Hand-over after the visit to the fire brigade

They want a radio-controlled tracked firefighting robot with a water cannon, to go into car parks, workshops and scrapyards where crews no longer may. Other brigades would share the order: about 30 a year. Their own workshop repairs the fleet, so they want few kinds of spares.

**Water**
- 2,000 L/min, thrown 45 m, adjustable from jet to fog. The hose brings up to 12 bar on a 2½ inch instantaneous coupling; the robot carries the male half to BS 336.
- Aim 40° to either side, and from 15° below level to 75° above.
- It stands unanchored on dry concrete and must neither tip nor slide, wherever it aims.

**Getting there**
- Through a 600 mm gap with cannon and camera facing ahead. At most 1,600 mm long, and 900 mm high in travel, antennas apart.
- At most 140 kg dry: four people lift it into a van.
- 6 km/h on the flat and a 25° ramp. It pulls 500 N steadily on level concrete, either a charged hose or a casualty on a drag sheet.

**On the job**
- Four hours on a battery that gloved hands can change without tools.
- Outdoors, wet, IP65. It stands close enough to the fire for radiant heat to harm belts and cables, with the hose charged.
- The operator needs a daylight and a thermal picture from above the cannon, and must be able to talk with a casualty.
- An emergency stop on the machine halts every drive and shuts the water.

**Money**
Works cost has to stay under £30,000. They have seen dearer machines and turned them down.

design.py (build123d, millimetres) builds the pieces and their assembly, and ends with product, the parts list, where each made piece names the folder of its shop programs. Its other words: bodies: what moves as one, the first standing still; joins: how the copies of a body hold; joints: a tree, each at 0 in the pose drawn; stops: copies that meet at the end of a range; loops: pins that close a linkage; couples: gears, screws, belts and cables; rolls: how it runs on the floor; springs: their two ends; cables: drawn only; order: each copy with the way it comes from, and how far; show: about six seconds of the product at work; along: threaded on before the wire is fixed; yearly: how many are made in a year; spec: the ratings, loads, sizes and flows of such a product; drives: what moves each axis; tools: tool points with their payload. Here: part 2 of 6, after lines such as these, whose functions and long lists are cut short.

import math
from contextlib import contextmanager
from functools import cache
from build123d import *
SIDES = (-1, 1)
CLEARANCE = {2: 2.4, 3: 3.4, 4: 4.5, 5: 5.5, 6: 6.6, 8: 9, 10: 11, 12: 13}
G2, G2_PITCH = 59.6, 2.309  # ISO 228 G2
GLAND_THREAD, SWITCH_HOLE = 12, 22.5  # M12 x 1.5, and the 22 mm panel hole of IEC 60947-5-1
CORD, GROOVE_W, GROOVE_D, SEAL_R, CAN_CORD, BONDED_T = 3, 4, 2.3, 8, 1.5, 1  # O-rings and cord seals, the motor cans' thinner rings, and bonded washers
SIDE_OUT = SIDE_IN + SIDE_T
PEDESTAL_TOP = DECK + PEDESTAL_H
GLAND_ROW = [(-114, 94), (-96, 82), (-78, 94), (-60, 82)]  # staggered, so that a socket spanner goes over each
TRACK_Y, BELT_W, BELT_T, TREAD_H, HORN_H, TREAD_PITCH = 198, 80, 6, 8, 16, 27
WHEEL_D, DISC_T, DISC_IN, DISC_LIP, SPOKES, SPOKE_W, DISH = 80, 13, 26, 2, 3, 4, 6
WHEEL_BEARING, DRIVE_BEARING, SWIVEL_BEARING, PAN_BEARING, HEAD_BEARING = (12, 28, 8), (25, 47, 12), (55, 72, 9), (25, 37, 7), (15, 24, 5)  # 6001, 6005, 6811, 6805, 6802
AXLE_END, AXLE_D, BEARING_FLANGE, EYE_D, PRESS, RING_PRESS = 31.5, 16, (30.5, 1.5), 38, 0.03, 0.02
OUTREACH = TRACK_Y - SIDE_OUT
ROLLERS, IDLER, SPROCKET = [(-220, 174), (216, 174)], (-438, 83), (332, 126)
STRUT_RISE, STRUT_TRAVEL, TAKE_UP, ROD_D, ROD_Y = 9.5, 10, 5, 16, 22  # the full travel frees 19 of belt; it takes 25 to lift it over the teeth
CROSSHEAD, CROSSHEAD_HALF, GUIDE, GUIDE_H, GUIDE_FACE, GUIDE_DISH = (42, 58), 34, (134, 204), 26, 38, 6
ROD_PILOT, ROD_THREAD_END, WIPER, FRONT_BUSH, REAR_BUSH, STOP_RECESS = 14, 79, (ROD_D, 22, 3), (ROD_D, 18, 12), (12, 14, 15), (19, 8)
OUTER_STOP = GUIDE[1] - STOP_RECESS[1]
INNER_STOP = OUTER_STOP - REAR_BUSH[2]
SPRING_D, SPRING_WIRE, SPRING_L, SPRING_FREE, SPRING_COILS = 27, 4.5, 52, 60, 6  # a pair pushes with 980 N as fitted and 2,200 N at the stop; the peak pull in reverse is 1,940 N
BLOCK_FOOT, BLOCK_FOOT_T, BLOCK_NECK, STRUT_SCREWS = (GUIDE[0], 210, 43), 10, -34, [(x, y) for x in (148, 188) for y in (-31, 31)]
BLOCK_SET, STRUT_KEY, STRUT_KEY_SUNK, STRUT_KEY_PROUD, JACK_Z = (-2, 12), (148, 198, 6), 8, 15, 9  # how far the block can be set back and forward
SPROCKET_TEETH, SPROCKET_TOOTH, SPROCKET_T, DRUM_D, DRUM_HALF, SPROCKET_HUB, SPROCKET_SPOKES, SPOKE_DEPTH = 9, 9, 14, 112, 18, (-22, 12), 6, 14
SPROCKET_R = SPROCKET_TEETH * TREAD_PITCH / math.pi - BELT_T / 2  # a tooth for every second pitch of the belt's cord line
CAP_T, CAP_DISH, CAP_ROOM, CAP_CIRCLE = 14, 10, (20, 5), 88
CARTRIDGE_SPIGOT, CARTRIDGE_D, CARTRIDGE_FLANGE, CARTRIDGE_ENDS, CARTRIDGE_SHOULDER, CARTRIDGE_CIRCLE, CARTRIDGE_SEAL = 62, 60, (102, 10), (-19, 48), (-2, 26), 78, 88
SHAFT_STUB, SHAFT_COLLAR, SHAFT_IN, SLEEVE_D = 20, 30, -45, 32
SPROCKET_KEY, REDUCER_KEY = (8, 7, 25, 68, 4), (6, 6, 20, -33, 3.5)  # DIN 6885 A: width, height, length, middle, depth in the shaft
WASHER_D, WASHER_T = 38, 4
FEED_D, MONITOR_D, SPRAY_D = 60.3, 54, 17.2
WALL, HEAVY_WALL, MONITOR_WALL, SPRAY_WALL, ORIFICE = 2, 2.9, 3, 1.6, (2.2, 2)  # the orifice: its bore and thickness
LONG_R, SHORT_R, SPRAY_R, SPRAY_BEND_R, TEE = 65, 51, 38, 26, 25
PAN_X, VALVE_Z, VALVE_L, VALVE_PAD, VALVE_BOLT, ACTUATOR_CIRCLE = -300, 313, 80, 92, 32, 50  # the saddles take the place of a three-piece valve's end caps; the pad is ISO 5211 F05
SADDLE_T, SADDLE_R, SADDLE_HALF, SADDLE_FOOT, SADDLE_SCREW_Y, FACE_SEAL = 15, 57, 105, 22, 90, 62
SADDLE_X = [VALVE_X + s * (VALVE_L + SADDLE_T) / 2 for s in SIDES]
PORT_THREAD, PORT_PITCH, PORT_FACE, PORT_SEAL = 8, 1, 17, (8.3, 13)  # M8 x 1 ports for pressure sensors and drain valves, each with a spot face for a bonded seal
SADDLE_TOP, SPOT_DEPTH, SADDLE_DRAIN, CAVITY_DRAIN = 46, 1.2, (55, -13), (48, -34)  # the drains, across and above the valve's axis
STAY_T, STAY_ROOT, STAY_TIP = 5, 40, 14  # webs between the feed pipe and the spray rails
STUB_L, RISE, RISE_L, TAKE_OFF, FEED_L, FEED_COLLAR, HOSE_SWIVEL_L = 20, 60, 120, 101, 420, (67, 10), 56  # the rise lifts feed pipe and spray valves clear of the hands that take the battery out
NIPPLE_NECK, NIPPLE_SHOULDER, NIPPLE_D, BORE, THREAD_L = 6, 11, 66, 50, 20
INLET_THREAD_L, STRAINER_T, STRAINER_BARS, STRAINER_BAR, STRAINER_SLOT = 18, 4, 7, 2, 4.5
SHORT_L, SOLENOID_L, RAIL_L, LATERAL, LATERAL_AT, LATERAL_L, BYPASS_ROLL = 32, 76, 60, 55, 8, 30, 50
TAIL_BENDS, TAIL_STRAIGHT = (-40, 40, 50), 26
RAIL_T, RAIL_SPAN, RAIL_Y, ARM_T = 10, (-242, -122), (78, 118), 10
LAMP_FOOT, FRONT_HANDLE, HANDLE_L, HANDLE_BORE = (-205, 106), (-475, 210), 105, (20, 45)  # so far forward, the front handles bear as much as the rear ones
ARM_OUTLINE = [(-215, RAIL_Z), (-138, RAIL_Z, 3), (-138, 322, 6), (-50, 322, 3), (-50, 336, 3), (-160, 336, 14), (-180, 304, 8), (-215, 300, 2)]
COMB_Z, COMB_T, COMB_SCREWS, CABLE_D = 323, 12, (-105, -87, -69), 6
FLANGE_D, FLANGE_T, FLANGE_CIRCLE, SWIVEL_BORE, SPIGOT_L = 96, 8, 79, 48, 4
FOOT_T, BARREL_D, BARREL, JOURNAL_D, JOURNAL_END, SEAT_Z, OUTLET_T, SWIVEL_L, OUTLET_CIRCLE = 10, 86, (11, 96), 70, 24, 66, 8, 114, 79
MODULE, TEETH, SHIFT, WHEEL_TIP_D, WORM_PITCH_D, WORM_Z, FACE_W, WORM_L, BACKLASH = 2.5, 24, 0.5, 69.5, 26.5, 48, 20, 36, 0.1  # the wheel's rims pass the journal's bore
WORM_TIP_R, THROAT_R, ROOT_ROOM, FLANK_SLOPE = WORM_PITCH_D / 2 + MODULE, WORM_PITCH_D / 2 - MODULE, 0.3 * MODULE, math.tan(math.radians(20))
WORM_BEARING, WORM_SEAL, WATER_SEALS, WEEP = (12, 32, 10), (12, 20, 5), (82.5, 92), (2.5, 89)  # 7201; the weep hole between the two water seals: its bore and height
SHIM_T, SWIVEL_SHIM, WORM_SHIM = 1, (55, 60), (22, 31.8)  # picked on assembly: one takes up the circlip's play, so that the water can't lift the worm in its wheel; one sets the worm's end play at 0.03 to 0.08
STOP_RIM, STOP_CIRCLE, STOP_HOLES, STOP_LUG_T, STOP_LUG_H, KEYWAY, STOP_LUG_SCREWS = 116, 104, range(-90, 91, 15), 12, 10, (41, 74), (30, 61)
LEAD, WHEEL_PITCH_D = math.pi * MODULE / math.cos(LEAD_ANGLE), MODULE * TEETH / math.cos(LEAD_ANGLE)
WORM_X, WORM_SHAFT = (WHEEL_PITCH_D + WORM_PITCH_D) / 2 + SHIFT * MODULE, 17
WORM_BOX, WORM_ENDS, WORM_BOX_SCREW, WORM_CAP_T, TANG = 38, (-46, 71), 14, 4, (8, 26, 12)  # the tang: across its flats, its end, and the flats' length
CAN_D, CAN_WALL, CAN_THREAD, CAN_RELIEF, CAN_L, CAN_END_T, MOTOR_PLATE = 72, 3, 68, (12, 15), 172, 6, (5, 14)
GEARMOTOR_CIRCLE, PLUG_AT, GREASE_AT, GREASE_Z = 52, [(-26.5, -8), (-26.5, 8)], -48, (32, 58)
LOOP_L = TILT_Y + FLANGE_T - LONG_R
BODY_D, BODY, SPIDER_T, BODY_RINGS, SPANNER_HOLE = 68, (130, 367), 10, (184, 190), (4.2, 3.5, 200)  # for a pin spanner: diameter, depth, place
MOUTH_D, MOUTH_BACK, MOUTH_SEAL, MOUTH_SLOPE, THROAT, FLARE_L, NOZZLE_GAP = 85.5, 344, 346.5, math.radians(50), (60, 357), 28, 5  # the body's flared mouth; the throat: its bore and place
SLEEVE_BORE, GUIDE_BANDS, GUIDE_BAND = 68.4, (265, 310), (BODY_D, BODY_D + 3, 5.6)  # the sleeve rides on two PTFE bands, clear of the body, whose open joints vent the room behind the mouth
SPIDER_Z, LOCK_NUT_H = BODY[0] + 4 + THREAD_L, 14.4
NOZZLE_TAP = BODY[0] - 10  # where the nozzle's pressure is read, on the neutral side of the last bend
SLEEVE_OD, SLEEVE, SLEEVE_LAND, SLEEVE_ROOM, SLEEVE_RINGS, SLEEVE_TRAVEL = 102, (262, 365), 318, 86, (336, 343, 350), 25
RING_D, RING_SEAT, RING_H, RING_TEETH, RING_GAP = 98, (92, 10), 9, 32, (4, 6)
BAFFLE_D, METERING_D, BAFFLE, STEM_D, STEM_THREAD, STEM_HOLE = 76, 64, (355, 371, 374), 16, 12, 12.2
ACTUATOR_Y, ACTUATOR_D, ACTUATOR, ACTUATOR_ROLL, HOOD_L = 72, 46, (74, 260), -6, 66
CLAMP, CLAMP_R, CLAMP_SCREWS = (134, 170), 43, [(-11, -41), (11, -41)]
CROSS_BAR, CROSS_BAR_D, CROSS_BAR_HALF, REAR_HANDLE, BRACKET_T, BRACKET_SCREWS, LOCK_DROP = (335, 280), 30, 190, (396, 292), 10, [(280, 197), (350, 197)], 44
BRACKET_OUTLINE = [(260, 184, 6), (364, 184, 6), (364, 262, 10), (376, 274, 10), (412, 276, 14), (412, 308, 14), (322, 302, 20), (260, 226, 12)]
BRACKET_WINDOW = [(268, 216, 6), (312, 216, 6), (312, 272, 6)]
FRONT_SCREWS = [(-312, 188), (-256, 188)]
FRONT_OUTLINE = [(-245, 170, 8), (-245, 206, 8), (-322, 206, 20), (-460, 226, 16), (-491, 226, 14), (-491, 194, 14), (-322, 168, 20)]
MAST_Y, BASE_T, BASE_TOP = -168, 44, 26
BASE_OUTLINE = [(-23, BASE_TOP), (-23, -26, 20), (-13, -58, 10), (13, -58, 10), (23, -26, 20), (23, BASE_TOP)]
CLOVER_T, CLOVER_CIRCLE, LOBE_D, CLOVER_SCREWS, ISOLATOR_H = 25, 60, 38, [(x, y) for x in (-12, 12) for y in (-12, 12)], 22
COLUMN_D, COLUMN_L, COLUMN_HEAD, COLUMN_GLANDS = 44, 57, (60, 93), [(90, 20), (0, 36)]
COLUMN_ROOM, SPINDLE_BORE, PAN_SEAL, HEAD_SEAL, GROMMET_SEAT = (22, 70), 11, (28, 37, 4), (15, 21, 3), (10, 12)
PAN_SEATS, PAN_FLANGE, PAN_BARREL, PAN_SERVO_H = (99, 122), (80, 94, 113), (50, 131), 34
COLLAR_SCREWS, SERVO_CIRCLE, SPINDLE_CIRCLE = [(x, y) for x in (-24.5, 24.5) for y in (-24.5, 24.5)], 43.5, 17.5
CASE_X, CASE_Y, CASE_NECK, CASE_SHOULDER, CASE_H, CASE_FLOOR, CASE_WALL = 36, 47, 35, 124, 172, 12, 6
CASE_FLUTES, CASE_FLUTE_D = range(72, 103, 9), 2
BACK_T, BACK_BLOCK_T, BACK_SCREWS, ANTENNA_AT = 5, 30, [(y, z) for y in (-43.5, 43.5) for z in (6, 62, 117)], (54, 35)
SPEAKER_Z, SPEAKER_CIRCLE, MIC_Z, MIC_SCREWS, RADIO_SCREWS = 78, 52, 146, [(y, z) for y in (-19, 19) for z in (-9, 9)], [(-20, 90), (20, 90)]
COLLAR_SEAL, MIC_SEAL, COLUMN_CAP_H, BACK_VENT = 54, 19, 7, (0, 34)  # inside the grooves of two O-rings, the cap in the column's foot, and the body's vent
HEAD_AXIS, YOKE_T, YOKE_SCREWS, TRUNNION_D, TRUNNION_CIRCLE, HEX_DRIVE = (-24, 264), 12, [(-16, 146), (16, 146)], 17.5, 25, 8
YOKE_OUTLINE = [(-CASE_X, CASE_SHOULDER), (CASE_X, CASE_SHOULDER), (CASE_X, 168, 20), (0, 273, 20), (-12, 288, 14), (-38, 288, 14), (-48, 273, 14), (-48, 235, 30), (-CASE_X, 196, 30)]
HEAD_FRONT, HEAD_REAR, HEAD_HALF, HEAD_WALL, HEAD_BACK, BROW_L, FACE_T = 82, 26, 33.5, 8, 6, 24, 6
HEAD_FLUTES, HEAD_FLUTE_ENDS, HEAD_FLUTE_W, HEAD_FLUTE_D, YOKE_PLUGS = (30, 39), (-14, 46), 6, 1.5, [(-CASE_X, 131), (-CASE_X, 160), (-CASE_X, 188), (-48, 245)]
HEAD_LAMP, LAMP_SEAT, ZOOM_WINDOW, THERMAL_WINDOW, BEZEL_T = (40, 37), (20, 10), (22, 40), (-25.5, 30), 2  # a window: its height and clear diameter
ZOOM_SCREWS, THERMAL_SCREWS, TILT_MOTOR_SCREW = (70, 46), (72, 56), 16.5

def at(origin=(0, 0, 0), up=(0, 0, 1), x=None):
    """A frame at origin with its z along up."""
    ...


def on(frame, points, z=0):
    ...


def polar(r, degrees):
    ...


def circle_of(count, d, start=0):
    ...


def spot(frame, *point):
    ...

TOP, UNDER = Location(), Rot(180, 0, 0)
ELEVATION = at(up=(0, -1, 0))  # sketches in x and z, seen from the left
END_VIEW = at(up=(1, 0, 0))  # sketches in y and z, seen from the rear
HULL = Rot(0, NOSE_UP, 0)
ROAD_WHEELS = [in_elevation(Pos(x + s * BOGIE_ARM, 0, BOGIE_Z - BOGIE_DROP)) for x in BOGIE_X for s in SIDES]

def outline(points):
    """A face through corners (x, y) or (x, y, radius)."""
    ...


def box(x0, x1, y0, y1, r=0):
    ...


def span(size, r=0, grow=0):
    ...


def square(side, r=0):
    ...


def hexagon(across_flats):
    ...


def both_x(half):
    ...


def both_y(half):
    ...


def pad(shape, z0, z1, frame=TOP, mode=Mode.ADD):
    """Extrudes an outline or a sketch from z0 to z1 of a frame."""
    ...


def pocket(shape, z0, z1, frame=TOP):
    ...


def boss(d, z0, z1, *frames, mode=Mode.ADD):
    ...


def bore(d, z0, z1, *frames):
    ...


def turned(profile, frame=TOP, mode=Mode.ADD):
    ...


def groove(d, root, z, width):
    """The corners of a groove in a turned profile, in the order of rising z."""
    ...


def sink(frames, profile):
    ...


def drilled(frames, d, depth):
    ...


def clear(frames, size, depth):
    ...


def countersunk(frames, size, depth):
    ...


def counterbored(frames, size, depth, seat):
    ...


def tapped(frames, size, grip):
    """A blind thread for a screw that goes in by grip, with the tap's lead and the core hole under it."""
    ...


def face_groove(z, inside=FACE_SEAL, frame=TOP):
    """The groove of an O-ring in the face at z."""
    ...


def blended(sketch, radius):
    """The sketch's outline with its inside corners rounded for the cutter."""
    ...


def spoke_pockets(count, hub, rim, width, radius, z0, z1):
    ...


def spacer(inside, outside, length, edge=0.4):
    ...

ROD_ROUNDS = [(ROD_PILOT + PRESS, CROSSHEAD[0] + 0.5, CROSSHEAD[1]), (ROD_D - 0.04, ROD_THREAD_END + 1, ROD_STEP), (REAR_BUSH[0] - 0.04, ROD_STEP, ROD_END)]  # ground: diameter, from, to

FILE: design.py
@cache
def make_guide_rod():
    (pilot, start, shoulder), (front, plain, step), (rear, _, end) = ROD_ROUNDS
    with BuildPart() as rod:
        turned([(0, start), (pilot, start, 0.8), (pilot, shoulder), (ROD_D, shoulder, 0.4), (ROD_D, plain), (front, plain), (front, step, 0.3), (rear, step), (rear, end, 0.4), (0, end)])
        tapped([Pos(0, 0, end)], 8, 14.5)
    return rod.part


@cache
def make_strut_spring():
    with BuildPart() as spring:
        boss(SPRING_D, 0, SPRING_L)
        bore(SPRING_D - 2 * SPRING_WIRE, 0, SPRING_L)
    return spring.part


JACK, KEY_GROOVE_D = at((GUIDE[0], 0, JACK_Z - OUTREACH), (-1, 0, 0)), STRUT_KEY_PROUD + 0.3
BLOCK_SLOTS = [box(x + BLOCK_SET[0] - r, x + BLOCK_SET[1] + r, y - r, y + r, r) for x, y in STRUT_SCREWS for r in [CLEARANCE[8] / 2]]
BLOCK_PLUGS = [at((GUIDE[1] - 20, s * GUIDE_H / 2, BLOCK_NECK - 4), (0, s, 0)) for s in SIDES]  # fixing points, closed by screws


@cache
def make_guide_block():
    (front, rear, _), half, bush, key = BLOCK_FOOT, GUIDE_H / 2, GUIDE[0] + WIPER[2], STRUT_KEY[2]
    steps = [(WIPER[1], GUIDE[0], bush), (FRONT_BUSH[1], bush, bush + FRONT_BUSH[2]), (ROD_D + 1, bush + FRONT_BUSH[2], INNER_STOP), (REAR_BUSH[1], INNER_STOP, OUTER_STOP), (STOP_RECESS[0], OUTER_STOP, GUIDE[1])]
    with BuildPart() as block:
        pad(span(BLOCK_FOOT, 12), -OUTREACH, BLOCK_FOOT_T - OUTREACH)
        pad(box(front, rear, -half, half), BLOCK_FOOT_T - OUTREACH, BLOCK_NECK)
        pad(both_y([(GUIDE[0], half), (GUIDE[1], half, 12)]), BLOCK_NECK, GUIDE_FACE)
        for s in SIDES:
            pocket(box(GUIDE[0] + 14, GUIDE[1] - 14, -9, 9, 7), half - GUIDE_DISH, half, at(up=(0, s, 0)))
        for step in steps:
            bore(*step, *[at((0, 0, s * ROD_Y), (1, 0, 0)) for s in SIDES])
        for slot in BLOCK_SLOTS:
            pocket(slot, -OUTREACH, BLOCK_FOOT_T - OUTREACH)
        pocket(box(STRUT_KEY[0] + BLOCK_SET[0], rear + 2 * key, -key, key, key - 0.5), -OUTREACH, KEY_GROOVE_D - OUTREACH)
        tapped(BLOCK_PLUGS, 4, 8)
        drilled([JACK], 8, STRUT_KEY[0] + key - front)
    return block.part


@cache
def make_strut_key():
    with BuildPart() as key:
        pad(span(STRUT_KEY, STRUT_KEY[2] - 0.03, -0.03), -STRUT_KEY_SUNK, STRUT_KEY_PROUD)
        chamfer(key.edges().filter_by(Plane.XY), 0.4)
    return key.part


KEYWAY_TO = DRIVE_BEARING[0] / 2 + SPROCKET_KEY[1] - SPROCKET_KEY[4] + 0.3


@cache
def make_sprocket():
    (inner, outer), half, shaft = SPROCKET_HUB, SPROCKET_T / 2, DRIVE_BEARING[0]
    with BuildPart() as sprocket:
        turned([(shaft, inner, 0.5), (46, inner, 0.5), (46, -DRUM_HALF), (DRUM_D, -DRUM_HALF, 1), (DRUM_D, DRUM_HALF, 1), (WASHER_D + 2, DRUM_HALF, 0.5), (WASHER_D + 2, outer), (shaft, outer, 0.5)])
        with BuildSketch() as teeth:
            Circle(SPROCKET_R)
            with PolarLocations(0, SPROCKET_TEETH):
                add(outline(both_y([(SPROCKET_R - 6, 8), (SPROCKET_R + SPROCKET_TOOTH, 4, 2.5)])))
        pad(blended(teeth.sketch, 3.5), -half, half)
        bore(shaft, -half, half)
        spoke_pockets(SPROCKET_SPOKES, WASHER_D + 10, DRUM_D - 12, 8, 5.5, DRUM_HALF - SPOKE_DEPTH, DRUM_HALF)
        tapped(on(TOP, circle_of(3, CAP_CIRCLE), DRUM_HALF), 4, 11)
        pocket(box(0, KEYWAY_TO, -SPROCKET_KEY[0] / 2, SPROCKET_KEY[0] / 2), inner, outer)
    return sprocket.part


@cache
def make_sprocket_cap():
    with BuildPart() as cap:
        turned([(0, CAP_ROOM[1]), CAP_ROOM, (CAP_ROOM[0], 0), (DRUM_D, 0, 1), (DRUM_D, CAP_T, 1), (0, CAP_T)])
        spoke_pockets(SPROCKET_SPOKES, 32, DRUM_D - 12, 8, 5.5, CAP_T - CAP_DISH, CAP_T)
        clear(on(TOP, circle_of(3, CAP_CIRCLE), CAP_T), 4, CAP_T)
    return cap.part


@cache
def make_cartridge():
    (inner, outer), (flange, flange_t), seat = CARTRIDGE_ENDS, CARTRIDGE_FLANGE, DRIVE_BEARING[1]
    spigot = CARTRIDGE_SPIGOT - 0.06
    with BuildPart() as cartridge:
        turned([(seat, inner, 0.6), (spigot, inner, 1), (spigot, 0), (flange, 0, 0.5), (flange, flange_t, 1), (CARTRIDGE_D, flange_t), (CARTRIDGE_D, outer, 1),
                (seat, outer, 0.6), *groove(seat, 42, CARTRIDGE_SHOULDER[0], CARTRIDGE_SHOULDER[1] - CARTRIDGE_SHOULDER[0])[::-1]])
        clear(on(TOP, circle_of(6, CARTRIDGE_CIRCLE), flange_t), 6, flange_t)
    return cartridge.part


def key_seat(key, d):
    """The frame on the floor of a shaft's keyway: z outward, x along the shaft."""
    return at((d / 2 - key[4], 0, key[3]), (1, 0, 0), (0, 0, 1))


def key_outline(key):
    return box(-key[2] / 2, key[2] / 2, -key[0] / 2, key[0] / 2, key[0] / 2)


@cache
def make_drive_shaft():
    d, collar, end = DRIVE_BEARING[0], CARTRIDGE_SHOULDER[0] - DRIVE_BEARING[2], OUTREACH + SPROCKET_HUB[1] - 1
    seat_end, stub_d = CARTRIDGE_SHOULDER[1] + DRIVE_BEARING[2], SHAFT_STUB - 0.03
    with BuildPart() as shaft:
        turned([(0, SHAFT_IN), (stub_d, SHAFT_IN, 0.8), (stub_d, CARTRIDGE_ENDS[0]), (SHAFT_COLLAR, CARTRIDGE_ENDS[0], 0.5), (SHAFT_COLLAR, collar, 0.5), (d, collar), (d, seat_end), (d - 0.04, seat_end + 1), (d - 0.04, end, 0.8), (0, end)])
        pocket(key_outline(SPROCKET_KEY), 0, 10, key_seat(SPROCKET_KEY, d))
        pocket(key_outline(REDUCER_KEY), 0, 10, key_seat(REDUCER_KEY, SHAFT_STUB))
        tapped([Pos(0, 0, end)], 10, 16)
    return shaft.part


@cache
def make_bearing_spacer():
    with BuildPart() as tube:
        spacer(DRIVE_BEARING[0] + 0.2, SHAFT_COLLAR, CARTRIDGE_SHOULDER[1] - CARTRIDGE_SHOULDER[0])
    return tube.part


@cache
def make_seal_sleeve():
    with BuildPart() as sleeve:
        spacer(DRIVE_BEARING[0], SLEEVE_D, OUTREACH + SPROCKET_HUB[0] - CARTRIDGE_SHOULDER[1] - DRIVE_BEARING[2], 0.6)
    return sleeve.part


@cache
def make_end_washer():
    with BuildPart() as washer:
        spacer(CLEARANCE[10], WASHER_D, WASHER_T, 0.5)
    return washer.part


def belt_runs():
    """The inside of a track, clockwise seen from the left: for each wheel its centre, radius and the angles at which the belt meets and leaves it."""
    wheels = [(Vector(SPROCKET), SPROCKET_R), *[(Vector(p), WHEEL_D / 2) for p in (ROAD_WHEELS[-1], ROAD_WHEELS[0], IDLER, *ROLLERS)]]
    leaves = [math.atan2((b - a).Y, (b - a).X) + math.acos((ra - rb) / (b - a).length) for (a, ra), (b, rb) in zip(wheels, wheels[1:] + wheels[:1])]
    return [(centre, r, meets, meets - (meets - left) % math.tau) for (centre, r), meets, left in zip(wheels, leaves[-1:] + leaves, leaves)]


def belt_wire(grow):
    rim = lambda centre, r, angle: centre + Vector(math.cos(angle), math.sin(angle)) * (r + grow)
    runs, edges = belt_runs(), []
    for (centre, r, meets, leaves), following in zip(runs, runs[1:] + runs[:1]):
        edges += [Edge.make_three_point_arc(*[rim(centre, r, a) for a in (meets, (meets + leaves) / 2, leaves)]), Edge.make_line(rim(centre, r, leaves), rim(*following[:3]))]
    return edges


SPROCKET_SET = math.degrees(belt_runs()[0][2] + belt_runs()[0][3]) / 2  # a tooth stands in the middle of the wrap


def belt_stations():
    """A frame on the cord line at each tread pitch: x along the belt, z outward. The first lies on the sprocket's middle tooth."""
    edges = belt_wire(BELT_T / 2)
    length = sum(edge.length for edge in edges)
    count, stations = 2 * round(length / TREAD_PITCH / 2), []
    for k in range(count):
        left = (edges[0].length / 2 + k * length / count) % length
        for edge in edges:
            if left <= edge.length:
                along = edge.tangent_at(left / edge.length)
                stations.append(at(edge.position_at(left / edge.length), (-along.Y, along.X, 0), tuple(along)))
                break
            left -= edge.length
    return stations


@cache
def make_track():
    skin, half = BELT_T / 2, BELT_W / 2
    block = lambda base, top, z0, z1: Solid.make_loft([Pos(0, 0, z0) * Wire.make_polygon(base), Pos(0, 0, z1) * Wire.make_polygon(top)], ruled=True)
    chevron = lambda w, edge: both_y([(w - 4, 12), (w + 4, edge), (4 - w, edge), (-w - 4, 12)])
    shoulder = lambda w, s, edge: [(w - 2, s * 16), (w + 4, s * edge), (4 - w, s * edge), (-w - 2, s * 16)]
    bar = block(chevron(8, half - 0.5), chevron(4.5, half - 3), 0, skin + TREAD_H)
    lugs = [block(shoulder(8, s, half - 0.5), shoulder(4.5, s, half - 3), 0, skin + TREAD_H) for s in SIDES]
    horns = [block([p[:2] for p in box(-8, 8, s * 10, s * 24)], [p[:2] for p in box(-4.5, 4.5, s * 12, s * 20)], -1, -skin - HORN_H) for s in SIDES]
    window, stations = Pos(-13, -8.5, -8) * Solid.make_box(26, 17, 16), belt_stations()
    ground = Plane((HULL * ELEVATION).inverse())
    flattened = lambda lug: lug.split(ground) if min(ground.to_local_coords(Vector(v)).Z for v in lug.vertices()) < -0.01 else lug
    with BuildPart() as track:
        pad(Face(Wire(belt_wire(BELT_T)), [Wire(belt_wire(-0.15))]), -half, half)
        add([station * window for station in stations[::2]], mode=Mode.SUBTRACT, clean=False)
        add([flattened(station * lug) for k, station in enumerate(stations) for lug in horns + ([bar] if k % 2 else lugs)], clean=False)
    return track.part


# Waterway

def tube(d, wall, length):
    boss(d, 0, length)
    bore(d - 2 * wall, 0, length)


def past(frame, radius, angle):
    """The frame at the end of a bend that starts along z and turns toward x, or away from it if the angle is negative."""
    side = math.copysign(radius, angle)
    return frame * Pos(side, 0, 0) * Rot(0, angle, 0) * Pos(-side, 0, 0)


def bent_tube(straights, angles):
    frame, edges = TOP, []
    for length, angle in zip(straights, [*angles, 0]):
        edges.append(Edge.make_line(spot(frame), spot(frame, 0, 0, length)))
        frame = frame * Pos(0, 0, length)
        if angle:
            edges.append(Edge.make_three_point_arc(*[spot(past(frame, SPRAY_BEND_R, angle * part)) for part in (0, 0.5, 1)]))
            frame = past(frame, SPRAY_BEND_R, angle)
    sweep(Face(Wire.make_circle(SPRAY_D / 2), [Wire.make_circle(SPRAY_D / 2 - SPRAY_WALL)]), Wire(edges))


VALVE_BOLTS = [(x, y) for x in (-VALVE_BOLT, VALVE_BOLT) for y in (-VALVE_BOLT, VALVE_BOLT)]
SENSOR_PORT, DRAIN_PORT, CAVITY_PORT = at((0, SADDLE_TOP - SPOT_DEPTH, SADDLE_T / 2), (0, 1, 0)), at((*SADDLE_DRAIN, SADDLE_T / 2), (1, 0, 0)), at((0, *CAVITY_DRAIN), (0, 1, 0))
SADDLE_PORTS, PORT_TAPPED = [(SENSOR_PORT, 21), (DRAIN_PORT, 36)], 10  # each with the depth to which it is drilled


def port(frame, depth):
    """A tapped way into the water, under its spot face."""
    bore(PORT_FACE, 0, PORT_FACE, frame)
    sink([frame], [(PORT_THREAD, 0), (PORT_THREAD, -PORT_TAPPED), (PORT_THREAD - PORT_PITCH, -PORT_TAPPED), (PORT_THREAD - PORT_PITCH, -depth)])


@cache
def make_saddle():
    sole = PEDESTAL_TOP - VALVE_Z
    with BuildPart() as saddle:
        pad(both_x([(SADDLE_HALF, sole, 1), (SADDLE_HALF, sole + SADDLE_FOOT, 1), (SADDLE_R, sole + SADDLE_FOOT, 10), (SADDLE_R - 8, SADDLE_TOP, 24)]), 0, SADDLE_T)
        bore(FEED_D - 2 * WALL - 2, 0, SADDLE_T)
        face_groove(SADDLE_T)
        for frame, depth in SADDLE_PORTS:
            port(frame, depth)
        clear(on(TOP, VALVE_BOLTS, SADDLE_T), 8, SADDLE_T)
        clear([at((s * SADDLE_SCREW_Y, sole + SADDLE_FOOT, SADDLE_T / 2), (0, 1, 0)) for s in SIDES], 8, SADDLE_FOOT)
    return saddle.part


@cache
def make_feed_stub():
    with BuildPart() as pipe:
        tube(FEED_D, WALL, STUB_L)
    return pipe.part


@cache
def make_rise_pipe():
    with BuildPart() as pipe:
        tube(FEED_D, WALL, RISE_L)
        drilled([at((FEED_D / 2, 0, TAKE_OFF), (1, 0, 0))], SPRAY_D + 0.1, 8)
    return pipe.part


@cache
def make_feed_pipe():
    with BuildPart() as pipe:
        tube(FEED_D, WALL, FEED_L)
    return pipe.part


@cache
def make_loop_pipe():
    with BuildPart() as pipe:
        tube(MONITOR_D, MONITOR_WALL, LOOP_L)
    return pipe.part


@cache
def make_spray_nipple():
    with BuildPart() as pipe:
        tube(SPRAY_D, SPRAY_WALL, SHORT_L)
    return pipe.part


BYPASS_TEE = SHORT_L + SOLENOID_L + TEE
BYPASS_RISE = (TEE + SPRAY_R - SPRAY_BEND_R * (1 - math.cos(math.radians(LATERAL)))) / math.sin(math.radians(LATERAL))
BYPASS = (BYPASS_RISE - LATERAL_L - ORIFICE[1], BYPASS_TEE - SPRAY_R - LATERAL_AT - polar(BYPASS_RISE, LATERAL)[0] - polar(SPRAY_BEND_R, LATERAL)[1])


@cache
def make_feed_collar():
    with BuildPart() as collar:
        spacer(FEED_D + 0.2, *FEED_COLLAR, 1)
    return collar.part


@cache
def make_spray_rail():
    with BuildPart() as pipe:
        tube(SPRAY_D, SPRAY_WALL, RAIL_L)
    return pipe.part


RISE_FOOT = past(at((SADDLE_X[1] + SADDLE_T / 2 + STUB_L, 0, VALVE_Z), (1, 0, 0), (0, 0, 1)), SHORT_R, RISE)
JUNCTION = RISE_FOOT * Pos(TEE + 27, 0, TAKE_OFF)
FEED_Z = spot(past(RISE_FOOT * Pos(0, 0, RISE_L), SHORT_R, -RISE))[2]
RAIL_DROP = FEED_Z - spot(JUNCTION)[2]
TAIL_DROP = RAIL_DROP + 2 * (SPRAY_BEND_R - polar(SPRAY_BEND_R, TAIL_BENDS[1])[0]) + polar(TAIL_STRAIGHT, TAIL_BENDS[1])[1]


def stay(drop):
    """A web from the feed pipe, about the origin, to a spray pipe that lies so far below it."""
    reach = math.hypot(TEE + SPRAY_R, drop)
    pad(both_y([(FEED_D / 3, STAY_ROOT / 2), (FEED_D / 2 - 3, STAY_ROOT / 2, 3), (reach - SPRAY_D / 2, STAY_TIP / 2, 3), (reach - 3, STAY_TIP / 2)]), -STAY_T / 2, STAY_T / 2)
    bore(FEED_D, -STAY_T, STAY_T)
    bore(SPRAY_D, -STAY_T, STAY_T, Pos(reach, 0))


@cache
def make_rail_stay():
    with BuildPart() as web:
        stay(RAIL_DROP)
    return web.part


@cache
def make_tail_stay():
    with BuildPart() as web:
        stay(TAIL_DROP)
    return web.part


@cache
def make_bypass_orifice():
    with BuildPart() as disc:
        boss(SPRAY_D, 0, ORIFICE[1])
        bore(ORIFICE[0], 0, ORIFICE[1])
    return disc.part


@cache
def make_bypass_pipe():
    with BuildPart() as pipe:
        bent_tube(BYPASS, [-LATERAL])
    return pipe.part


@cache
def make_tail_pipe():
    with BuildPart() as pipe:
        bent_tube([TAIL_STRAIGHT] * 4, TAIL_BENDS)
    return pipe.part


def g2_end(z, length=THREAD_L):
    """A male G2 thread that starts with its relief at z."""
    return [(55, z), (55, z + 4), (G2, z + 4, 1.2), (G2, z + 4 + length, 1.6)]


@cache
def make_inlet_nipple():
    with BuildPart() as nipple:
        turned([(BORE, 0), (FEED_D, 0), (FEED_D, NIPPLE_NECK), (NIPPLE_D, NIPPLE_NECK, 0.5), (NIPPLE_D, NIPPLE_SHOULDER, 0.5), *g2_end(NIPPLE_SHOULDER, INLET_THREAD_L), (BORE, NIPPLE_SHOULDER + 4 + INLET_THREAD_L)])
    return nipple.part


@cache
def make_strainer():
    with BuildPart() as grid:
        with BuildSketch():
            Circle(28)
            with BuildSketch(mode=Mode.SUBTRACT) as slots:
                Circle(25)
                with GridLocations(STRAINER_BAR + STRAINER_SLOT, 0, STRAINER_BARS, 1):
                    Rectangle(STRAINER_BAR, 60, mode=Mode.SUBTRACT)
                fillet(slots.vertices(), 1.2)
        extrude(amount=STRAINER_T)
    return grid.part


@cache
def make_base_rail():
    top = Pos(0, 0, RAIL_T)
    with BuildPart() as rail:
        pad(box(*RAIL_SPAN, *RAIL_Y, 4), 0, RAIL_T)
        clear(on(top, [(x, SADDLE_SCREW_Y) for x in SADDLE_X]), 8, RAIL_T)
        clear(on(top, [LAMP_FOOT]), 6, RAIL_T)
    return rail.part


COMB_ROW = [(x, COMB_Z + COMB_T / 2) for x in COMB_SCREWS]


@cache
def make_comb_arm():
    top = Pos(0, 0, ARM_T)
    with BuildPart() as arm:
        pad(ARM_OUTLINE, 0, ARM_T)
        clear(on(top, COMB_ROW), 5, ARM_T)
    return arm.part


@cache
def make_cable_comb():
    with BuildPart() as comb:
        pad(box(GLAND_ROW[0][0] - 9, GLAND_ROW[-1][0] + 9, GLAND_ROW[-1][1] - 8, RAIL_Y[1], 3), 0, COMB_T)
        drilled(on(TOP, GLAND_ROW, COMB_T), CABLE_D + 1.5, COMB_T)
        tapped([at((x, RAIL_Y[1], COMB_T / 2), (0, 1, 0)) for x in COMB_SCREWS], 5, 10)
    return comb.part


@cache
def make_handle():
    with BuildPart() as handle:
        turned([(0, 0), (26, 0, 0.5), (26, HANDLE_L - 10), (32, HANDLE_L - 5), (32, HANDLE_L, 1), (HANDLE_BORE[0], HANDLE_L, 1), HANDLE_BORE, (0, HANDLE_BORE[1])])
        tapped([UNDER], 8, 15)
    return handle.part


# Monitor swivel

SPIGOT_D, CIRCLIP_T, CIRCLIP_GROOVE = SWIVEL_BEARING[0], 2, 2.15
WORM = at((-WORM_X, 0, WORM_Z), (0, -1, 0))  # z toward the motor, x toward the wheel
WORM_BOX_SCREWS = [p[:2] for p in square(2 * WORM_BOX_SCREW)]
GREASE = [Rot(0, 0, GREASE_AT) * at((BARREL_D / 2, 0, z), (1, 0, 0)) for z in GREASE_Z]
LUG_SEAT, WEEP_HOLE = at((KEYWAY[0], 0, 0), (1, 0, 0)), at((0, 0, WEEP[1]), (1, 0, 0))
LUG_ROW = [(0, z) for z in STOP_LUG_SCREWS]


@cache
def make_inlet_flange():
    reach = STOP_HOLES[-1] + 7
    with BuildPart() as flange:
        with BuildSketch() as plan:
            Circle(STOP_RIM / 2)
            add(outline([(0, 0), *[polar(STOP_RIM, angle) for angle in (reach, 180, -reach)]]), mode=Mode.SUBTRACT)
            Circle(FLANGE_D / 2)
        pad(blended(plan.sketch, 4), -FLANGE_T, 0)
        sink([TOP], [(SPIGOT_D + 1, 0), (SPIGOT_D, -0.5), (SPIGOT_D, -SPIGOT_L - 0.5), (BORE, -SPIGOT_L - 0.5), (BORE, -FLANGE_T)])
        face_groove(0)
        clear(on(TOP, circle_of(6, FLANGE_CIRCLE, 30)), 5, FLANGE_T)
        drilled(on(TOP, [polar(STOP_CIRCLE / 2, angle) for angle in STOP_HOLES]), 6, FLANGE_T)
    return flange.part


@cache
def make_stop_lug():
    back, clear_of_foot, rim = KEYWAY[0], BARREL_D / 2 + 2, STOP_RIM / 2 - 1
    with BuildPart() as lug:
        pad([(back, BARREL[0]), (clear_of_foot, BARREL[0]), (clear_of_foot, 1), (rim, 1, 1), (rim, 14, 3), (back + STOP_LUG_H, 22, 7), (back + STOP_LUG_H, KEYWAY[1] - 6, 1), (back, KEYWAY[1] - 6)], -STOP_LUG_T / 2, STOP_LUG_T / 2)
        clear(on(ELEVATION.inverse() * LUG_SEAT, LUG_ROW, STOP_LUG_H), 6, STOP_LUG_H)
    return lug.part


def wheel_flank(s, z):
    """Points from foot to tip of the flank that one side of the worm's thread rolls out, at z from the wheel's middle plane. The worm lies on +x."""
    pitch, climb, points = WHEEL_PITCH_D / 2, LEAD / math.tau, []
    deepest, shallowest = math.sqrt((WORM_TIP_R + ROOT_ROOM / 5) ** 2 - z ** 2), THROAT_R - ROOT_ROOM / 2
    for k in range(7):
        reach = deepest + (shallowest - deepest) * k / 6
        r, x = math.hypot(reach, z), WORM_X - reach
        thread = s * (LEAD / 4 + BACKLASH / 2 - (r - WORM_PITCH_D / 2) * FLANK_SLOPE) + climb * math.atan2(z, reach)
        contact = (pitch - x) / (s * FLANK_SLOPE * reach / r + climb * z / r ** 2)  # here the thread's normal runs through the pitch point
        points.append(Vector(x, contact, z).rotate(Axis.Z, math.degrees((thread - contact) / pitch)))
    return points


@cache
def wheel_gap():
    """The room between two teeth, curved round the worm."""
    sections = []
    for k in range(-4, 5):
        z = k * (FACE_W + 1) / 8
        near, far = (wheel_flank(s, z) for s in SIDES)
        root = (WORM_X - math.sqrt((WORM_TIP_R + ROOT_ROOM) ** 2 - z ** 2), (near[0].Y + far[0].Y) / 2, z)
        flanks = [Edge.make_spline(points, parameters=list(range(len(points)))) for points in (near[::-1], far)]
        sections.append(Wire([flanks[0], Edge.make_three_point_arc(near[0], root, far[0]), flanks[1], Edge.make_line(far[-1], near[-1])]))
    return Solid.make_loft(sections)


GAP_ANGLES = [360 * (k + 0.5) / TEETH for k in range(TEETH)]

@cache
def make_gear_sleeve():
    journal, neck, pilot, end, clip = JOURNAL_D - 0.08, 57, SPIGOT_D - 0.06, BARREL[1] + 2, SEAT_Z + SWIVEL_BEARING[2] + SHIM_T + CIRCLIP_T - CIRCLIP_GROOVE
    with BuildPart() as sleeve:
        with Locations((0, 0, WORM_Z)):
            Cylinder(WHEEL_TIP_D / 2, FACE_W)
            Torus(WORM_X, THROAT_R, mode=Mode.SUBTRACT)
        turned([(0, -SPIGOT_L), (pilot, -SPIGOT_L, 0.8), (pilot, 0), (BARREL_D + 2, 0, 0.5), (BARREL_D + 2, FOOT_T, 0.5), (journal, FOOT_T), *groove(journal, JOURNAL_D - 5, 15, GROOVE_W), (journal, JOURNAL_END, 1),
                (neck, JOURNAL_END), (neck, SEAT_Z), (SPIGOT_D, SEAT_Z), *groove(SPIGOT_D, 52, clip, CIRCLIP_GROOVE), (SPIGOT_D, end, 1), (0, end)])
        add([Pos(0, 0, WORM_Z) * Rot(0, 0, angle) * wheel_gap() for angle in GAP_ANGLES], mode=Mode.SUBTRACT)
        bore(SWIVEL_BORE, -SPIGOT_L, end)
        drilled(on(UNDER, circle_of(6, FLANGE_CIRCLE, 30)), 5, FOOT_T)
    return sleeve.part


@cache
def make_swivel_housing():
    half, seat, (far, near) = WORM_BOX / 2, SWIVEL_BEARING[1], WORM_ENDS
    with BuildPart() as housing:
        with BuildSketch() as plan:
            with Locations(Rot(0, 0, 180)):
                Circle(BARREL_D / 2)
            add(outline(box(-WORM_X - half, half - WORM_X, -near, -far)))
        pad(blended(plan.sketch, 7), WORM_Z - half, WORM_Z + half)
        boss(BARREL_D, *BARREL, Rot(0, 0, 180))
        turned([(0, BARREL[0]), (JOURNAL_D + 1.6, BARREL[0]), (JOURNAL_D, BARREL[0] + 0.8), (JOURNAL_D, SEAT_Z), (seat, SEAT_Z), (seat, BARREL[1] - 0.8), (seat + 1.6, BARREL[1]), (0, BARREL[1])], mode=Mode.SUBTRACT)
        outer = WORM_BEARING[1] - RING_PRESS
        turned([(0, far), (outer + 1, far), (outer, far + 0.5), (outer, near - 0.5), (outer + 1, near), (0, near)], WORM, Mode.SUBTRACT)
        tapped(on(WORM, WORM_BOX_SCREWS, near) + on(WORM * UNDER, WORM_BOX_SCREWS, -far), 4, 8)
        tapped(on(TOP, circle_of(8, OUTLET_CIRCLE, 22.5), BARREL[1]), 4, 8)
        bore(6, -10, 1, *GREASE)
        pocket(box(-STOP_LUG_T / 2 - 0.05, STOP_LUG_T / 2 + 0.05, 0, KEYWAY[1], 5.5), 0, 4, LUG_SEAT)
        drilled(on(LUG_SEAT, LUG_ROW), 6, 8)
        bore(WEEP[0], 0, BARREL_D, WEEP_HOLE)
    return housing.part


WORM_ROUNDS = [(WORM_BEARING[0], WORM_ENDS[0] + SHIM_T + 0.5, WORM_ENDS[0] + SHIM_T + WORM_BEARING[2] + 0.03), (WORM_BEARING[0], WORM_ENDS[1] - WORM_BEARING[2] - 0.03, WORM_ENDS[1] + 8)]  # ground: diameter, from, to


@cache
def make_worm():
    (seat, start, shoulder), (_, neck, sealed), end = *WORM_ROUNDS, WORM_ENDS[1] + TANG[1]
    tip, root = WORM_TIP_R, WORM_PITCH_D / 2 - 1.25 * MODULE
    gap = lambda r: LEAD / 4 + BACKLASH / 2 + (r - WORM_PITCH_D / 2) * FLANK_SLOPE
    flank = Face(Wire.make_polygon([(r, 0, s * gap(r)) for r, s in ((root, -1), (tip + 0.3, -1), (tip + 0.3, 1), (root, 1))]))
    turn = Solid.sweep(flank, Wire([Edge.make_helix(LEAD, LEAD, WORM_PITCH_D / 2)]), is_frenet=True)
    with BuildPart() as worm:
        turned([(0, start), (seat, start, 0.4), (seat, shoulder), (WORM_SHAFT, shoulder), (WORM_SHAFT, -WORM_L / 2, 1), (2 * tip, -WORM_L / 2), (2 * tip, WORM_L / 2), (WORM_SHAFT, WORM_L / 2, 1),
                (WORM_SHAFT, neck), (seat, neck), (seat, sealed), (seat - 0.4, sealed + 1), (seat - 0.4, end, 0.5), (0, end)])
        for k in range(-4, 4):
            add(Pos(0, 0, k * LEAD) * turn, mode=Mode.SUBTRACT)
        for s in SIDES:
            pocket(box(s * TANG[0] / 2, s * seat, -seat, seat), end - TANG[2], end)
    return worm.part


@cache
def make_worm_cap():
    with BuildPart() as cap:
        pad(square(WORM_BOX, 1), 0, WORM_CAP_T)
        countersunk(on(TOP, WORM_BOX_SCREWS, WORM_CAP_T), 4, WORM_CAP_T)
    return cap.part


@cache
def make_motor_plate():
    rim, height = MOTOR_PLATE
    top = Pos(0, 0, height)
    with BuildPart() as plate:
        turned([(WORM_SEAL[1], 0, 0.5), (CAN_D, 0, 0.8), (CAN_D, rim), (CAN_THREAD - 2.4, rim), (CAN_THREAD - 2.4, rim + 2.5), (CAN_THREAD, rim + 2.5), (CAN_THREAD, height, 1),
                (16, height, 0.5), (16, WORM_SEAL[2] + 1), (WORM_SEAL[1], WORM_SEAL[2] + 1)])
        countersunk(on(top, WORM_BOX_SCREWS), 4, height)
        tapped(on(top, circle_of(3, GEARMOTOR_CIRCLE)), 4, 7)
        drilled(on(top, PLUG_AT), 8, height)
    return plate.part


@cache
def make_motor_can():
    inside, (thread, relief) = CAN_D - 2 * CAN_WALL, CAN_RELIEF
    with BuildPart() as can:
        turned([(CAN_THREAD, 3), (CAN_THREAD + 0.1, 3), (CAN_THREAD + 0.1, 0, 0.4), (CAN_D, 0), (CAN_D, CAN_L), (inside, CAN_L), (inside, relief), (CAN_THREAD + 0.5, relief), (CAN_THREAD + 0.5, thread), (CAN_THREAD, thread)])
    return can.part


@cache
def make_can_end():
    with BuildPart() as end:
        turned([(0, -2), (CAN_D - 2 * CAN_WALL - 0.4, -2, 0.5), (CAN_D - 2 * CAN_WALL - 0.4, 0), (CAN_D, 0), (CAN_D, CAN_END_T, 1), (0, CAN_END_T)])
        drilled(on(TOP, circle_of(2, 58, 70), CAN_END_T), 3.2, 3)  # for a pin spanner
    return end.part


@cache
def make_outlet_flange():
    ring, face, spigot, running = SEAT_Z + SWIVEL_BEARING[2] + 0.1, BARREL[1], SWIVEL_BEARING[1] - 0.06, SPIGOT_D + 0.3
    with BuildPart() as flange:
        turned([(67.5, ring), (spigot, ring, 0.6), (spigot, face), (BARREL_D, face), (BARREL_D, face + OUTLET_T, 0.8), (MONITOR_D + 6, face + OUTLET_T), (MONITOR_D, face + OUTLET_T + 6), (MONITOR_D, SWIVEL_L),
                (MONITOR_D - 2 * MONITOR_WALL, SWIVEL_L), (MONITOR_D - 2 * MONITOR_WALL, face + 3), (running, face + 3), *[p for z in WATER_SEALS for p in groove(running, SPIGOT_D + 5, z, GROOVE_W)][::-1], (running, 80, 1), (67.5, 80)])
        bore(WEEP[0], 0, BARREL_D, WEEP_HOLE)
        clear(on(TOP, circle_of(8, OUTLET_CIRCLE, 22.5), face + OUTLET_T), 4, OUTLET_T)
    return flange.part


# Nozzle

NOZZLE_PORT, NOZZLE_PORT_D = at((NIPPLE_D / 2 - SPOT_DEPTH, 0, NOZZLE_TAP), (1, 0, 0)), PORT_TAPPED + 3


@cache
def make_nozzle_nipple():
    with BuildPart() as nipple:
        turned([(BORE, LONG_R), (MONITOR_D, LONG_R), (MONITOR_D, NOZZLE_TAP - 18), (NIPPLE_D, NOZZLE_TAP - 10), (NIPPLE_D, BODY[0], 0.5), *g2_end(BODY[0]), (BORE, SPIDER_Z)])
        port(NOZZLE_PORT, NOZZLE_PORT_D)
    return nipple.part


@cache
def make_nozzle_body():
    start, mouth, d = BODY[0] + 0.3, BODY[1], BODY_D - 0.1  # it seats on the spider, clear of the nipple's shoulder
    pin, grip, spanner_z = SPANNER_HOLE
    lip = THROAT[0] + 2 * (mouth - THROAT[1]) * math.tan(MOUTH_SLOPE)
    with BuildPart() as body:
        turned([(G2, BODY[0] + 5), (60, BODY[0] + 5), (60, start, 0.5), (d, start, 0.5), *[p for z in BODY_RINGS for p in groove(d, d - 2, z, 2)], (d, MOUTH_BACK), (MOUTH_D, MOUTH_BACK, 0.5),
                *groove(MOUTH_D, SLEEVE_ROOM - 5, MOUTH_SEAL, GROOVE_W), (MOUTH_D, mouth), (lip, mouth), (*THROAT, 3), (BORE, THROAT[1] - FLARE_L),
                (BORE, SPIDER_Z + SPIDER_T), (56.2, SPIDER_Z + SPIDER_T), (56.2, SPIDER_Z + 2), (G2 + 0.6, SPIDER_Z + 2), (G2 + 0.6, SPIDER_Z - 2), (G2, SPIDER_Z - 2)])
        sink([Rot(0, 0, 90 * k) * at((d / 2, 0, spanner_z), (1, 0, 0)) for k in range(4)], [(pin, 0), (pin, -grip), (pin / 20, -grip - 0.3 * pin)])
    return body.part


@cache
def make_spider():
    with BuildPart() as spider:
        boss(56, 0, SPIDER_T)
        spoke_pockets(3, 21, BORE, 4, 3, 0, SPIDER_T)
        drilled([Pos(0, 0, SPIDER_T)], STEM_HOLE, SPIDER_T)
    return spider.part


STEM_ENDS = (SPIDER_Z - LOCK_NUT_H - 2.6, BAFFLE[2] + LOCK_NUT_H + 2.6)


@cache
def make_baffle_stem():
    (start, end), shoulder, thread = STEM_ENDS, SPIDER_Z + SPIDER_T, BAFFLE[2] - 4
    with BuildPart() as stem:
        turned([(0, start), (STEM_THREAD, start, 1), *groove(STEM_THREAD, 9.4, shoulder - 3, 3)[:3], (STEM_D, shoulder, 0.5), (STEM_D, BAFFLE[0], 0.5), (STEM_THREAD, BAFFLE[0]),
                *groove(STEM_THREAD, 9.4, thread - 3, 3), (STEM_THREAD, end, 1), (0, end)])
    return stem.part


@cache
def make_baffle():
    """Its cone's edge leaves the gap to the body's mouth that passes 2,000 L/min at 7 bar. The sheet of water runs on free, clear of the rim, and meets the teeth as fog, or with the sleeve forward its wall as a jet."""
    tip, rim, face = BAFFLE
    edge = THROAT[1] + (METERING_D - THROAT[0]) / 2 / math.tan(MOUTH_SLOPE) + NOZZLE_GAP / math.sin(MOUTH_SLOPE)
    with BuildPart() as baffle:
        turned([(STEM_HOLE, tip, 0.4), (20, tip), (METERING_D, edge), (METERING_D, rim), (BAFFLE_D, rim, 1), (BAFFLE_D, face, 1), (STEM_HOLE, face, 0.4)])
    return baffle.part


@cache
def make_pattern_sleeve():
    (start, end), (seat, depth) = SLEEVE, RING_SEAT
    with BuildPart() as sleeve:
        turned([(SLEEVE_BORE, start, 1), (SLEEVE_OD, start, 4), *[p for z in SLEEVE_RINGS for p in groove(SLEEVE_OD, SLEEVE_OD - 3, z, 3)], (SLEEVE_OD, end, 1.5), (seat, end), (seat, end - depth + 3), (seat + 0.5, end - depth + 3), (seat + 0.5, end - depth),
                (seat - 1.6, end - depth), (seat - 1.6, end - depth - 1), (SLEEVE_ROOM + 1.6, end - depth - 1), (SLEEVE_ROOM, end - depth - 3), (SLEEVE_ROOM, SLEEVE_LAND), (SLEEVE_BORE, SLEEVE_LAND, 0.5),
                *[p for z in GUIDE_BANDS for p in groove(SLEEVE_BORE, GUIDE_BAND[1], z, GUIDE_BAND[2] + 0.2)][::-1]])
    return sleeve.part


@cache
def make_tooth_ring():
    seat, depth = RING_SEAT[0], RING_SEAT[1] - 1
    with BuildPart() as ring:
        turned([(SLEEVE_ROOM, -depth), (seat, -depth, 1), *groove(seat, seat - 2.4, -2.5, 2.5)[:3], (RING_D, 0), (RING_D, RING_H, 1), (SLEEVE_ROOM, RING_H, 1)])
        with BuildSketch(Plane.XY.offset(RING_H)):
            with PolarLocations(RING_D / 2 - 3, RING_TEETH):
                Rectangle(16, RING_GAP[0])
        extrude(amount=-RING_GAP[1], mode=Mode.SUBTRACT)
    return ring.part


HOOD_SET_SCREW = at((0, 0, 7), (0, -1, 0))


@cache
def make_actuator_hood():
    with BuildPart() as hood:
        turned([(0, 0), (ACTUATOR_D, 0, 0.8), (ACTUATOR_D, HOOD_L, 1.5), (0, HOOD_L)])
        pocket(box(-ACTUATOR_D, ACTUATOR_D, ACTUATOR_Y - SLEEVE_OD / 2, ACTUATOR_Y), 0, HOOD_L)
        tapped([UNDER], 10, 14)
        bore(6, 0, ACTUATOR_D, HOOD_SET_SCREW)
    return hood.part


CLAMP_SET_SCREWS = [Rot(0, 0, a) * at((CLAMP_R, 0, (CLAMP[1] - CLAMP[0]) / 2), (1, 0, 0)) for a in (30, 150)]


@cache
def make_actuator_clamp():
    length = CLAMP[1] - CLAMP[0]
    with BuildPart() as clamp:
        with BuildSketch() as plan:
            Circle(CLAMP_R)
            add(outline(box(-18, 18, ACTUATOR_D / 2 - ACTUATOR_Y + 0.5, 0, 4)))
        pad(blended(plan.sketch, 6), 0, length)
        bore(13, 0, length, *on(TOP, [polar(CLAMP_R + 3.5, a) for a in range(-40, 221, 20)]))  # grip flutes
        bore(BODY_D, 0, length)
        clear(on(TOP, CLAMP_SCREWS, length), 5, length)
        drilled(CLAMP_SET_SCREWS, 5, 10)
    return clamp.part


# Rear frame and camera mast

@cache
def make_rear_bracket():
    top = Pos(0, 0, BRACKET_T)
    with BuildPart() as bracket:
        pad(BRACKET_OUTLINE, 0, BRACKET_T)
        pocket(BRACKET_WINDOW, 0, BRACKET_T)
        drilled(on(top, [CROSS_BAR]), CROSS_BAR_D + 0.3, BRACKET_T)
        clear(on(top, [*BRACKET_SCREWS, REAR_HANDLE]), 8, BRACKET_T)
        drilled(on(top, [(CROSS_BAR[0], CROSS_BAR[1] - LOCK_DROP)]), 8, BRACKET_T)
    return bracket.part


@cache
def make_front_bracket():
    top = Pos(0, 0, BRACKET_T)
    with BuildPart() as bracket:
        pad(FRONT_OUTLINE, 0, BRACKET_T)
        clear(on(top, [*FRONT_SCREWS, FRONT_HANDLE]), 8, BRACKET_T)
    return bracket.part


@cache
def make_cross_bar():
    with BuildPart() as bar:
        turned([(0, 0.5 - CROSS_BAR_HALF), (CROSS_BAR_D, 0.5 - CROSS_BAR_HALF, 1), (CROSS_BAR_D, CROSS_BAR_HALF, 1), (0, CROSS_BAR_HALF)])
        tapped([UNDER * Pos(0, 0, CROSS_BAR_HALF - 0.5)], 10, 16)
    return bar.part


BAR_COLLAR_L = -MAST_Y - BASE_T / 2 - SIDE_OUT - BRACKET_T


@cache
def make_bar_collar():
    with BuildPart() as collar:
        spacer(CROSS_BAR_D + 0.2, 42, BAR_COLLAR_L, 0.8)
    return collar.part


@cache
def make_lock_boss():
    with BuildPart() as seat:
        spacer(CLEARANCE[8], 22, BAR_COLLAR_L, 0.5)
    return seat.part


@cache
def make_mast_base():
    face = ELEVATION * Pos(0, 0, BASE_T / 2)
    with BuildPart() as base:
        pad(BASE_OUTLINE, -BASE_T / 2, BASE_T / 2, ELEVATION)
        drilled([face], CROSS_BAR_D + 0.2, BASE_T)
        clear(on(face, [(0, -LOCK_DROP)]), 8, BASE_T)
        tapped(on(TOP, CLOVER_SCREWS, BASE_TOP), 5, 8)
    return base.part


CLOVER_SEAT, ISOLATOR_SEAT, ISOLATOR_THREAD = 12, 19, 6.5


@cache
def make_clover_plate():
    top = Pos(0, 0, CLOVER_T)
    with BuildPart() as plate:
        with BuildSketch() as plan:
            Circle(CLOVER_CIRCLE / 2)
            with PolarLocations(CLOVER_CIRCLE / 2, 4):
                Circle(LOBE_D / 2)
        pad(blended(plan.sketch, 7), 0, CLOVER_T)
        counterbored(on(UNDER, circle_of(4, CLOVER_CIRCLE)), 6, CLOVER_T, CLOVER_T - ISOLATOR_SEAT)
        counterbored(on(top, CLOVER_SCREWS), 5, CLOVER_T, CLOVER_T - CLOVER_SEAT)
    return plate.part


COLUMN_PORTS = [Rot(0, 0, angle) * at((COLUMN_D / 2, 0, z), (1, 0, 0)) for angle, z in COLUMN_GLANDS]
COLUMN_PLUG = at((-COLUMN_HEAD[0] / 2, 0, COLUMN_L + 7), (-1, 0, 0))  # a fixing point, closed by a screw
SPINDLE_TOP = PAN_SEATS[1] + PAN_BEARING[2]


@cache
def make_column():
    (head, shoulder), seat = COLUMN_HEAD, PAN_BEARING[0]
    with BuildPart() as column:
        turned([(COLUMN_ROOM[0], 0, 0.5), (COLUMN_D, 0, 0.5), (COLUMN_D, COLUMN_L), (head, COLUMN_L, 2.5), (head, shoulder, 0.5), (PAN_SEAL[0], shoulder), (PAN_SEAL[0], PAN_SEATS[0], 0.3), (seat, PAN_SEATS[0]), (seat, SPINDLE_TOP - 0.1, 0.4),
                (SPINDLE_BORE, SPINDLE_TOP - 0.1), (SPINDLE_BORE, COLUMN_ROOM[1]), COLUMN_ROOM])
        tapped(on(UNDER, CLOVER_SCREWS), 5, 8)
        tapped(on(TOP, circle_of(3, SPINDLE_CIRCLE), SPINDLE_TOP - 0.1), 3, 9)
        drilled(COLUMN_PORTS, GLAND_THREAD, 14)
        tapped([COLUMN_PLUG], 3, 6)
    return column.part


@cache
def make_spindle_spacer():
    with BuildPart() as tube:
        spacer(PAN_BEARING[0] + 0.2, 28.5, PAN_SEATS[1] - PAN_SEATS[0] - PAN_BEARING[2], 0.3)
    return tube.part


@cache
def make_pan_collar():
    (flange, under, face), (barrel, top), (_, seat, width) = PAN_FLANGE, PAN_BARREL, PAN_BEARING
    seat -= RING_PRESS
    with BuildPart() as collar:
        turned([(seat, under, 0.5), (flange, under, 0.5), (flange, face), (barrel - 0.1, face), (barrel - 0.1, top, 0.5), (seat, top, 0.4), *groove(seat, 33.5, PAN_SEATS[0] + width, PAN_SEATS[1] - PAN_SEATS[0] - width)[::-1]])
        counterbored(on(UNDER, COLLAR_SCREWS, -under), 4, face - under, 7)
        tapped(on(TOP, circle_of(4, SERVO_CIRCLE), top), 3, 6)
    return collar.part


CASE_FRONT, CASE_BACK = at((-CASE_X, 0, 0), (-1, 0, 0), (0, -1, 0)), at((CASE_X, 0, 0), (1, 0, 0))
YOKE_FACES = [at((0, s * CASE_NECK, 0), (0, s, 0), (-s, 0, 0)) for s in SIDES]
CASE_PLUGS = [at((21, s * CASE_Y, 5), (0, s, 0)) for s in SIDES]
CASE_SEALS = {"Face O-ring": (FACE_SEAL, CASE_FRONT * Pos(0, SPEAKER_Z)), "Microphone O-ring": (MIC_SEAL, CASE_FRONT * Pos(0, MIC_Z)), "Collar O-ring": (COLLAR_SEAL, UNDER)}


@cache
def make_camera_body():
    inside = CASE_Y - CASE_WALL - 1
    with BuildPart() as body:
        pad(box(-CASE_X, CASE_X, -CASE_Y, CASE_Y), 0, CASE_SHOULDER)
        pad(box(-CASE_X, CASE_X, -CASE_NECK, CASE_NECK), CASE_SHOULDER, CASE_H)
        pocket(both_x([(inside, CASE_FLOOR, 9), (inside, CASE_SHOULDER - 10, 9), (25, CASE_SHOULDER - 10, 2), (25, CASE_H - 8, 9)]), CASE_WALL - CASE_X, CASE_X, END_VIEW)
        bore(PAN_BARREL[0], 0, CASE_FLOOR)
        drilled(on(UNDER, COLLAR_SCREWS), 4, CASE_FLOOR)
        tapped(on(CASE_BACK, BACK_SCREWS), 3, 7)
        tapped(on(CASE_FRONT, BACK_SCREWS[::3]) + CASE_PLUGS, 3, 6)
        clear(on(CASE_FRONT * Pos(0, SPEAKER_Z), circle_of(3, SPEAKER_CIRCLE, 90)), 4, CASE_WALL)
        drilled(on(CASE_FRONT * Pos(0, MIC_Z), MIC_SCREWS), 3, CASE_WALL)
        drilled(on(CASE_FRONT, [(0, SPEAKER_Z), (0, MIC_Z)]), 8.5, CASE_WALL)
        for d, seat in CASE_SEALS.values():
            face_groove(0, d, seat)
        for face in YOKE_FACES:
            drilled(on(face, YOKE_SCREWS), 5, CASE_NECK - 25)
            for z in CASE_FLUTES:
                pocket(box(-22, 22, z - 2, z + 2, 2), CASE_Y - CASE_NECK - CASE_FLUTE_D, CASE_Y - CASE_NECK, face)  # cooling flutes
    return body.part


BACK_PORT, COAX_Z = (0, 78), 150


@cache
def make_body_back():
    reach = ANTENNA_AT[0] - CASE_X
    with BuildPart() as back:
        pad(box(-CASE_Y, CASE_Y, 0, CASE_H - 2, 1), 0, BACK_T)
        pad(box(-CASE_Y, CASE_Y, CASE_SHOULDER + 2, CASE_H - 2, 1), BACK_T, BACK_BLOCK_T)
        clear(on(TOP, BACK_SCREWS + RADIO_SCREWS, BACK_T), 3, BACK_T)
        drilled(on(TOP, [BACK_PORT, BACK_VENT], BACK_T), GLAND_THREAD, BACK_T)
        pocket(box(2 - ANTENNA_AT[1], ANTENNA_AT[1] - 2, COAX_Z - 5, COAX_Z + 5, 4.5), 0, reach + 3)  # way for the antennas' leads
        for s in SIDES:
            sink([at((s * ANTENNA_AT[1], CASE_H - 2, reach), (0, 1, 0))], [(12, 0), (12, -15), (10.25, -15), (10.25, -20)])
    return back.part


YOKE_EDGE = [at((*point, YOKE_T / 2), (-1, 0, 0)) for point in YOKE_PLUGS]  # fixing points for accessories, closed by screws


@cache
def make_yoke_arm():
    top = Pos(0, 0, YOKE_T)
    with BuildPart() as arm:
        pad(YOKE_OUTLINE, 0, YOKE_T)
        drilled(on(top, [HEAD_AXIS]), TRUNNION_D, YOKE_T)
        drilled(on(top * Pos(*HEAD_AXIS), circle_of(4, TRUNNION_CIRCLE, 45)), 3, YOKE_T)
        clear(on(top, YOKE_SCREWS), 5, YOKE_T)
        tapped(YOKE_EDGE, 3, 6)
    return arm.part


@cache
def make_trunnion():
    tip, shank = HEAD_HALF - HEAD_WALL + 0.5, TRUNNION_D - 0.05
    with BuildPart() as trunnion:
        turned([(0, tip), (HEAD_BEARING[0], tip, 0.4), (HEAD_BEARING[0], HEAD_HALF + 0.1), (shank, HEAD_HALF + 0.1, 0.3), (shank, CASE_Y), (33, CASE_Y), (33, CASE_Y + 3, 0.8), (0, CASE_Y + 3)])
        pocket(hexagon(HEX_DRIVE), tip, CASE_Y + 3)
        drilled([Pos(0, 0, CASE_Y + 3)], *GROMMET_SEAT)
        clear(on(TOP, circle_of(4, TRUNNION_CIRCLE, 45), CASE_Y + 3), 3, 3)
    return trunnion.part


HEAD_SIDES = [at((-s * HEAD_HALF, 0, 0), (-s, 0, 0), (0, 0, s)) for s in SIDES]  # left, right
HEAD_LAMPS = [(s * HEAD_LAMP[0], HEAD_LAMP[1]) for s in SIDES]
TILT_MOTOR_ROW = [(0, -TILT_MOTOR_SCREW), (0, TILT_MOTOR_SCREW)]
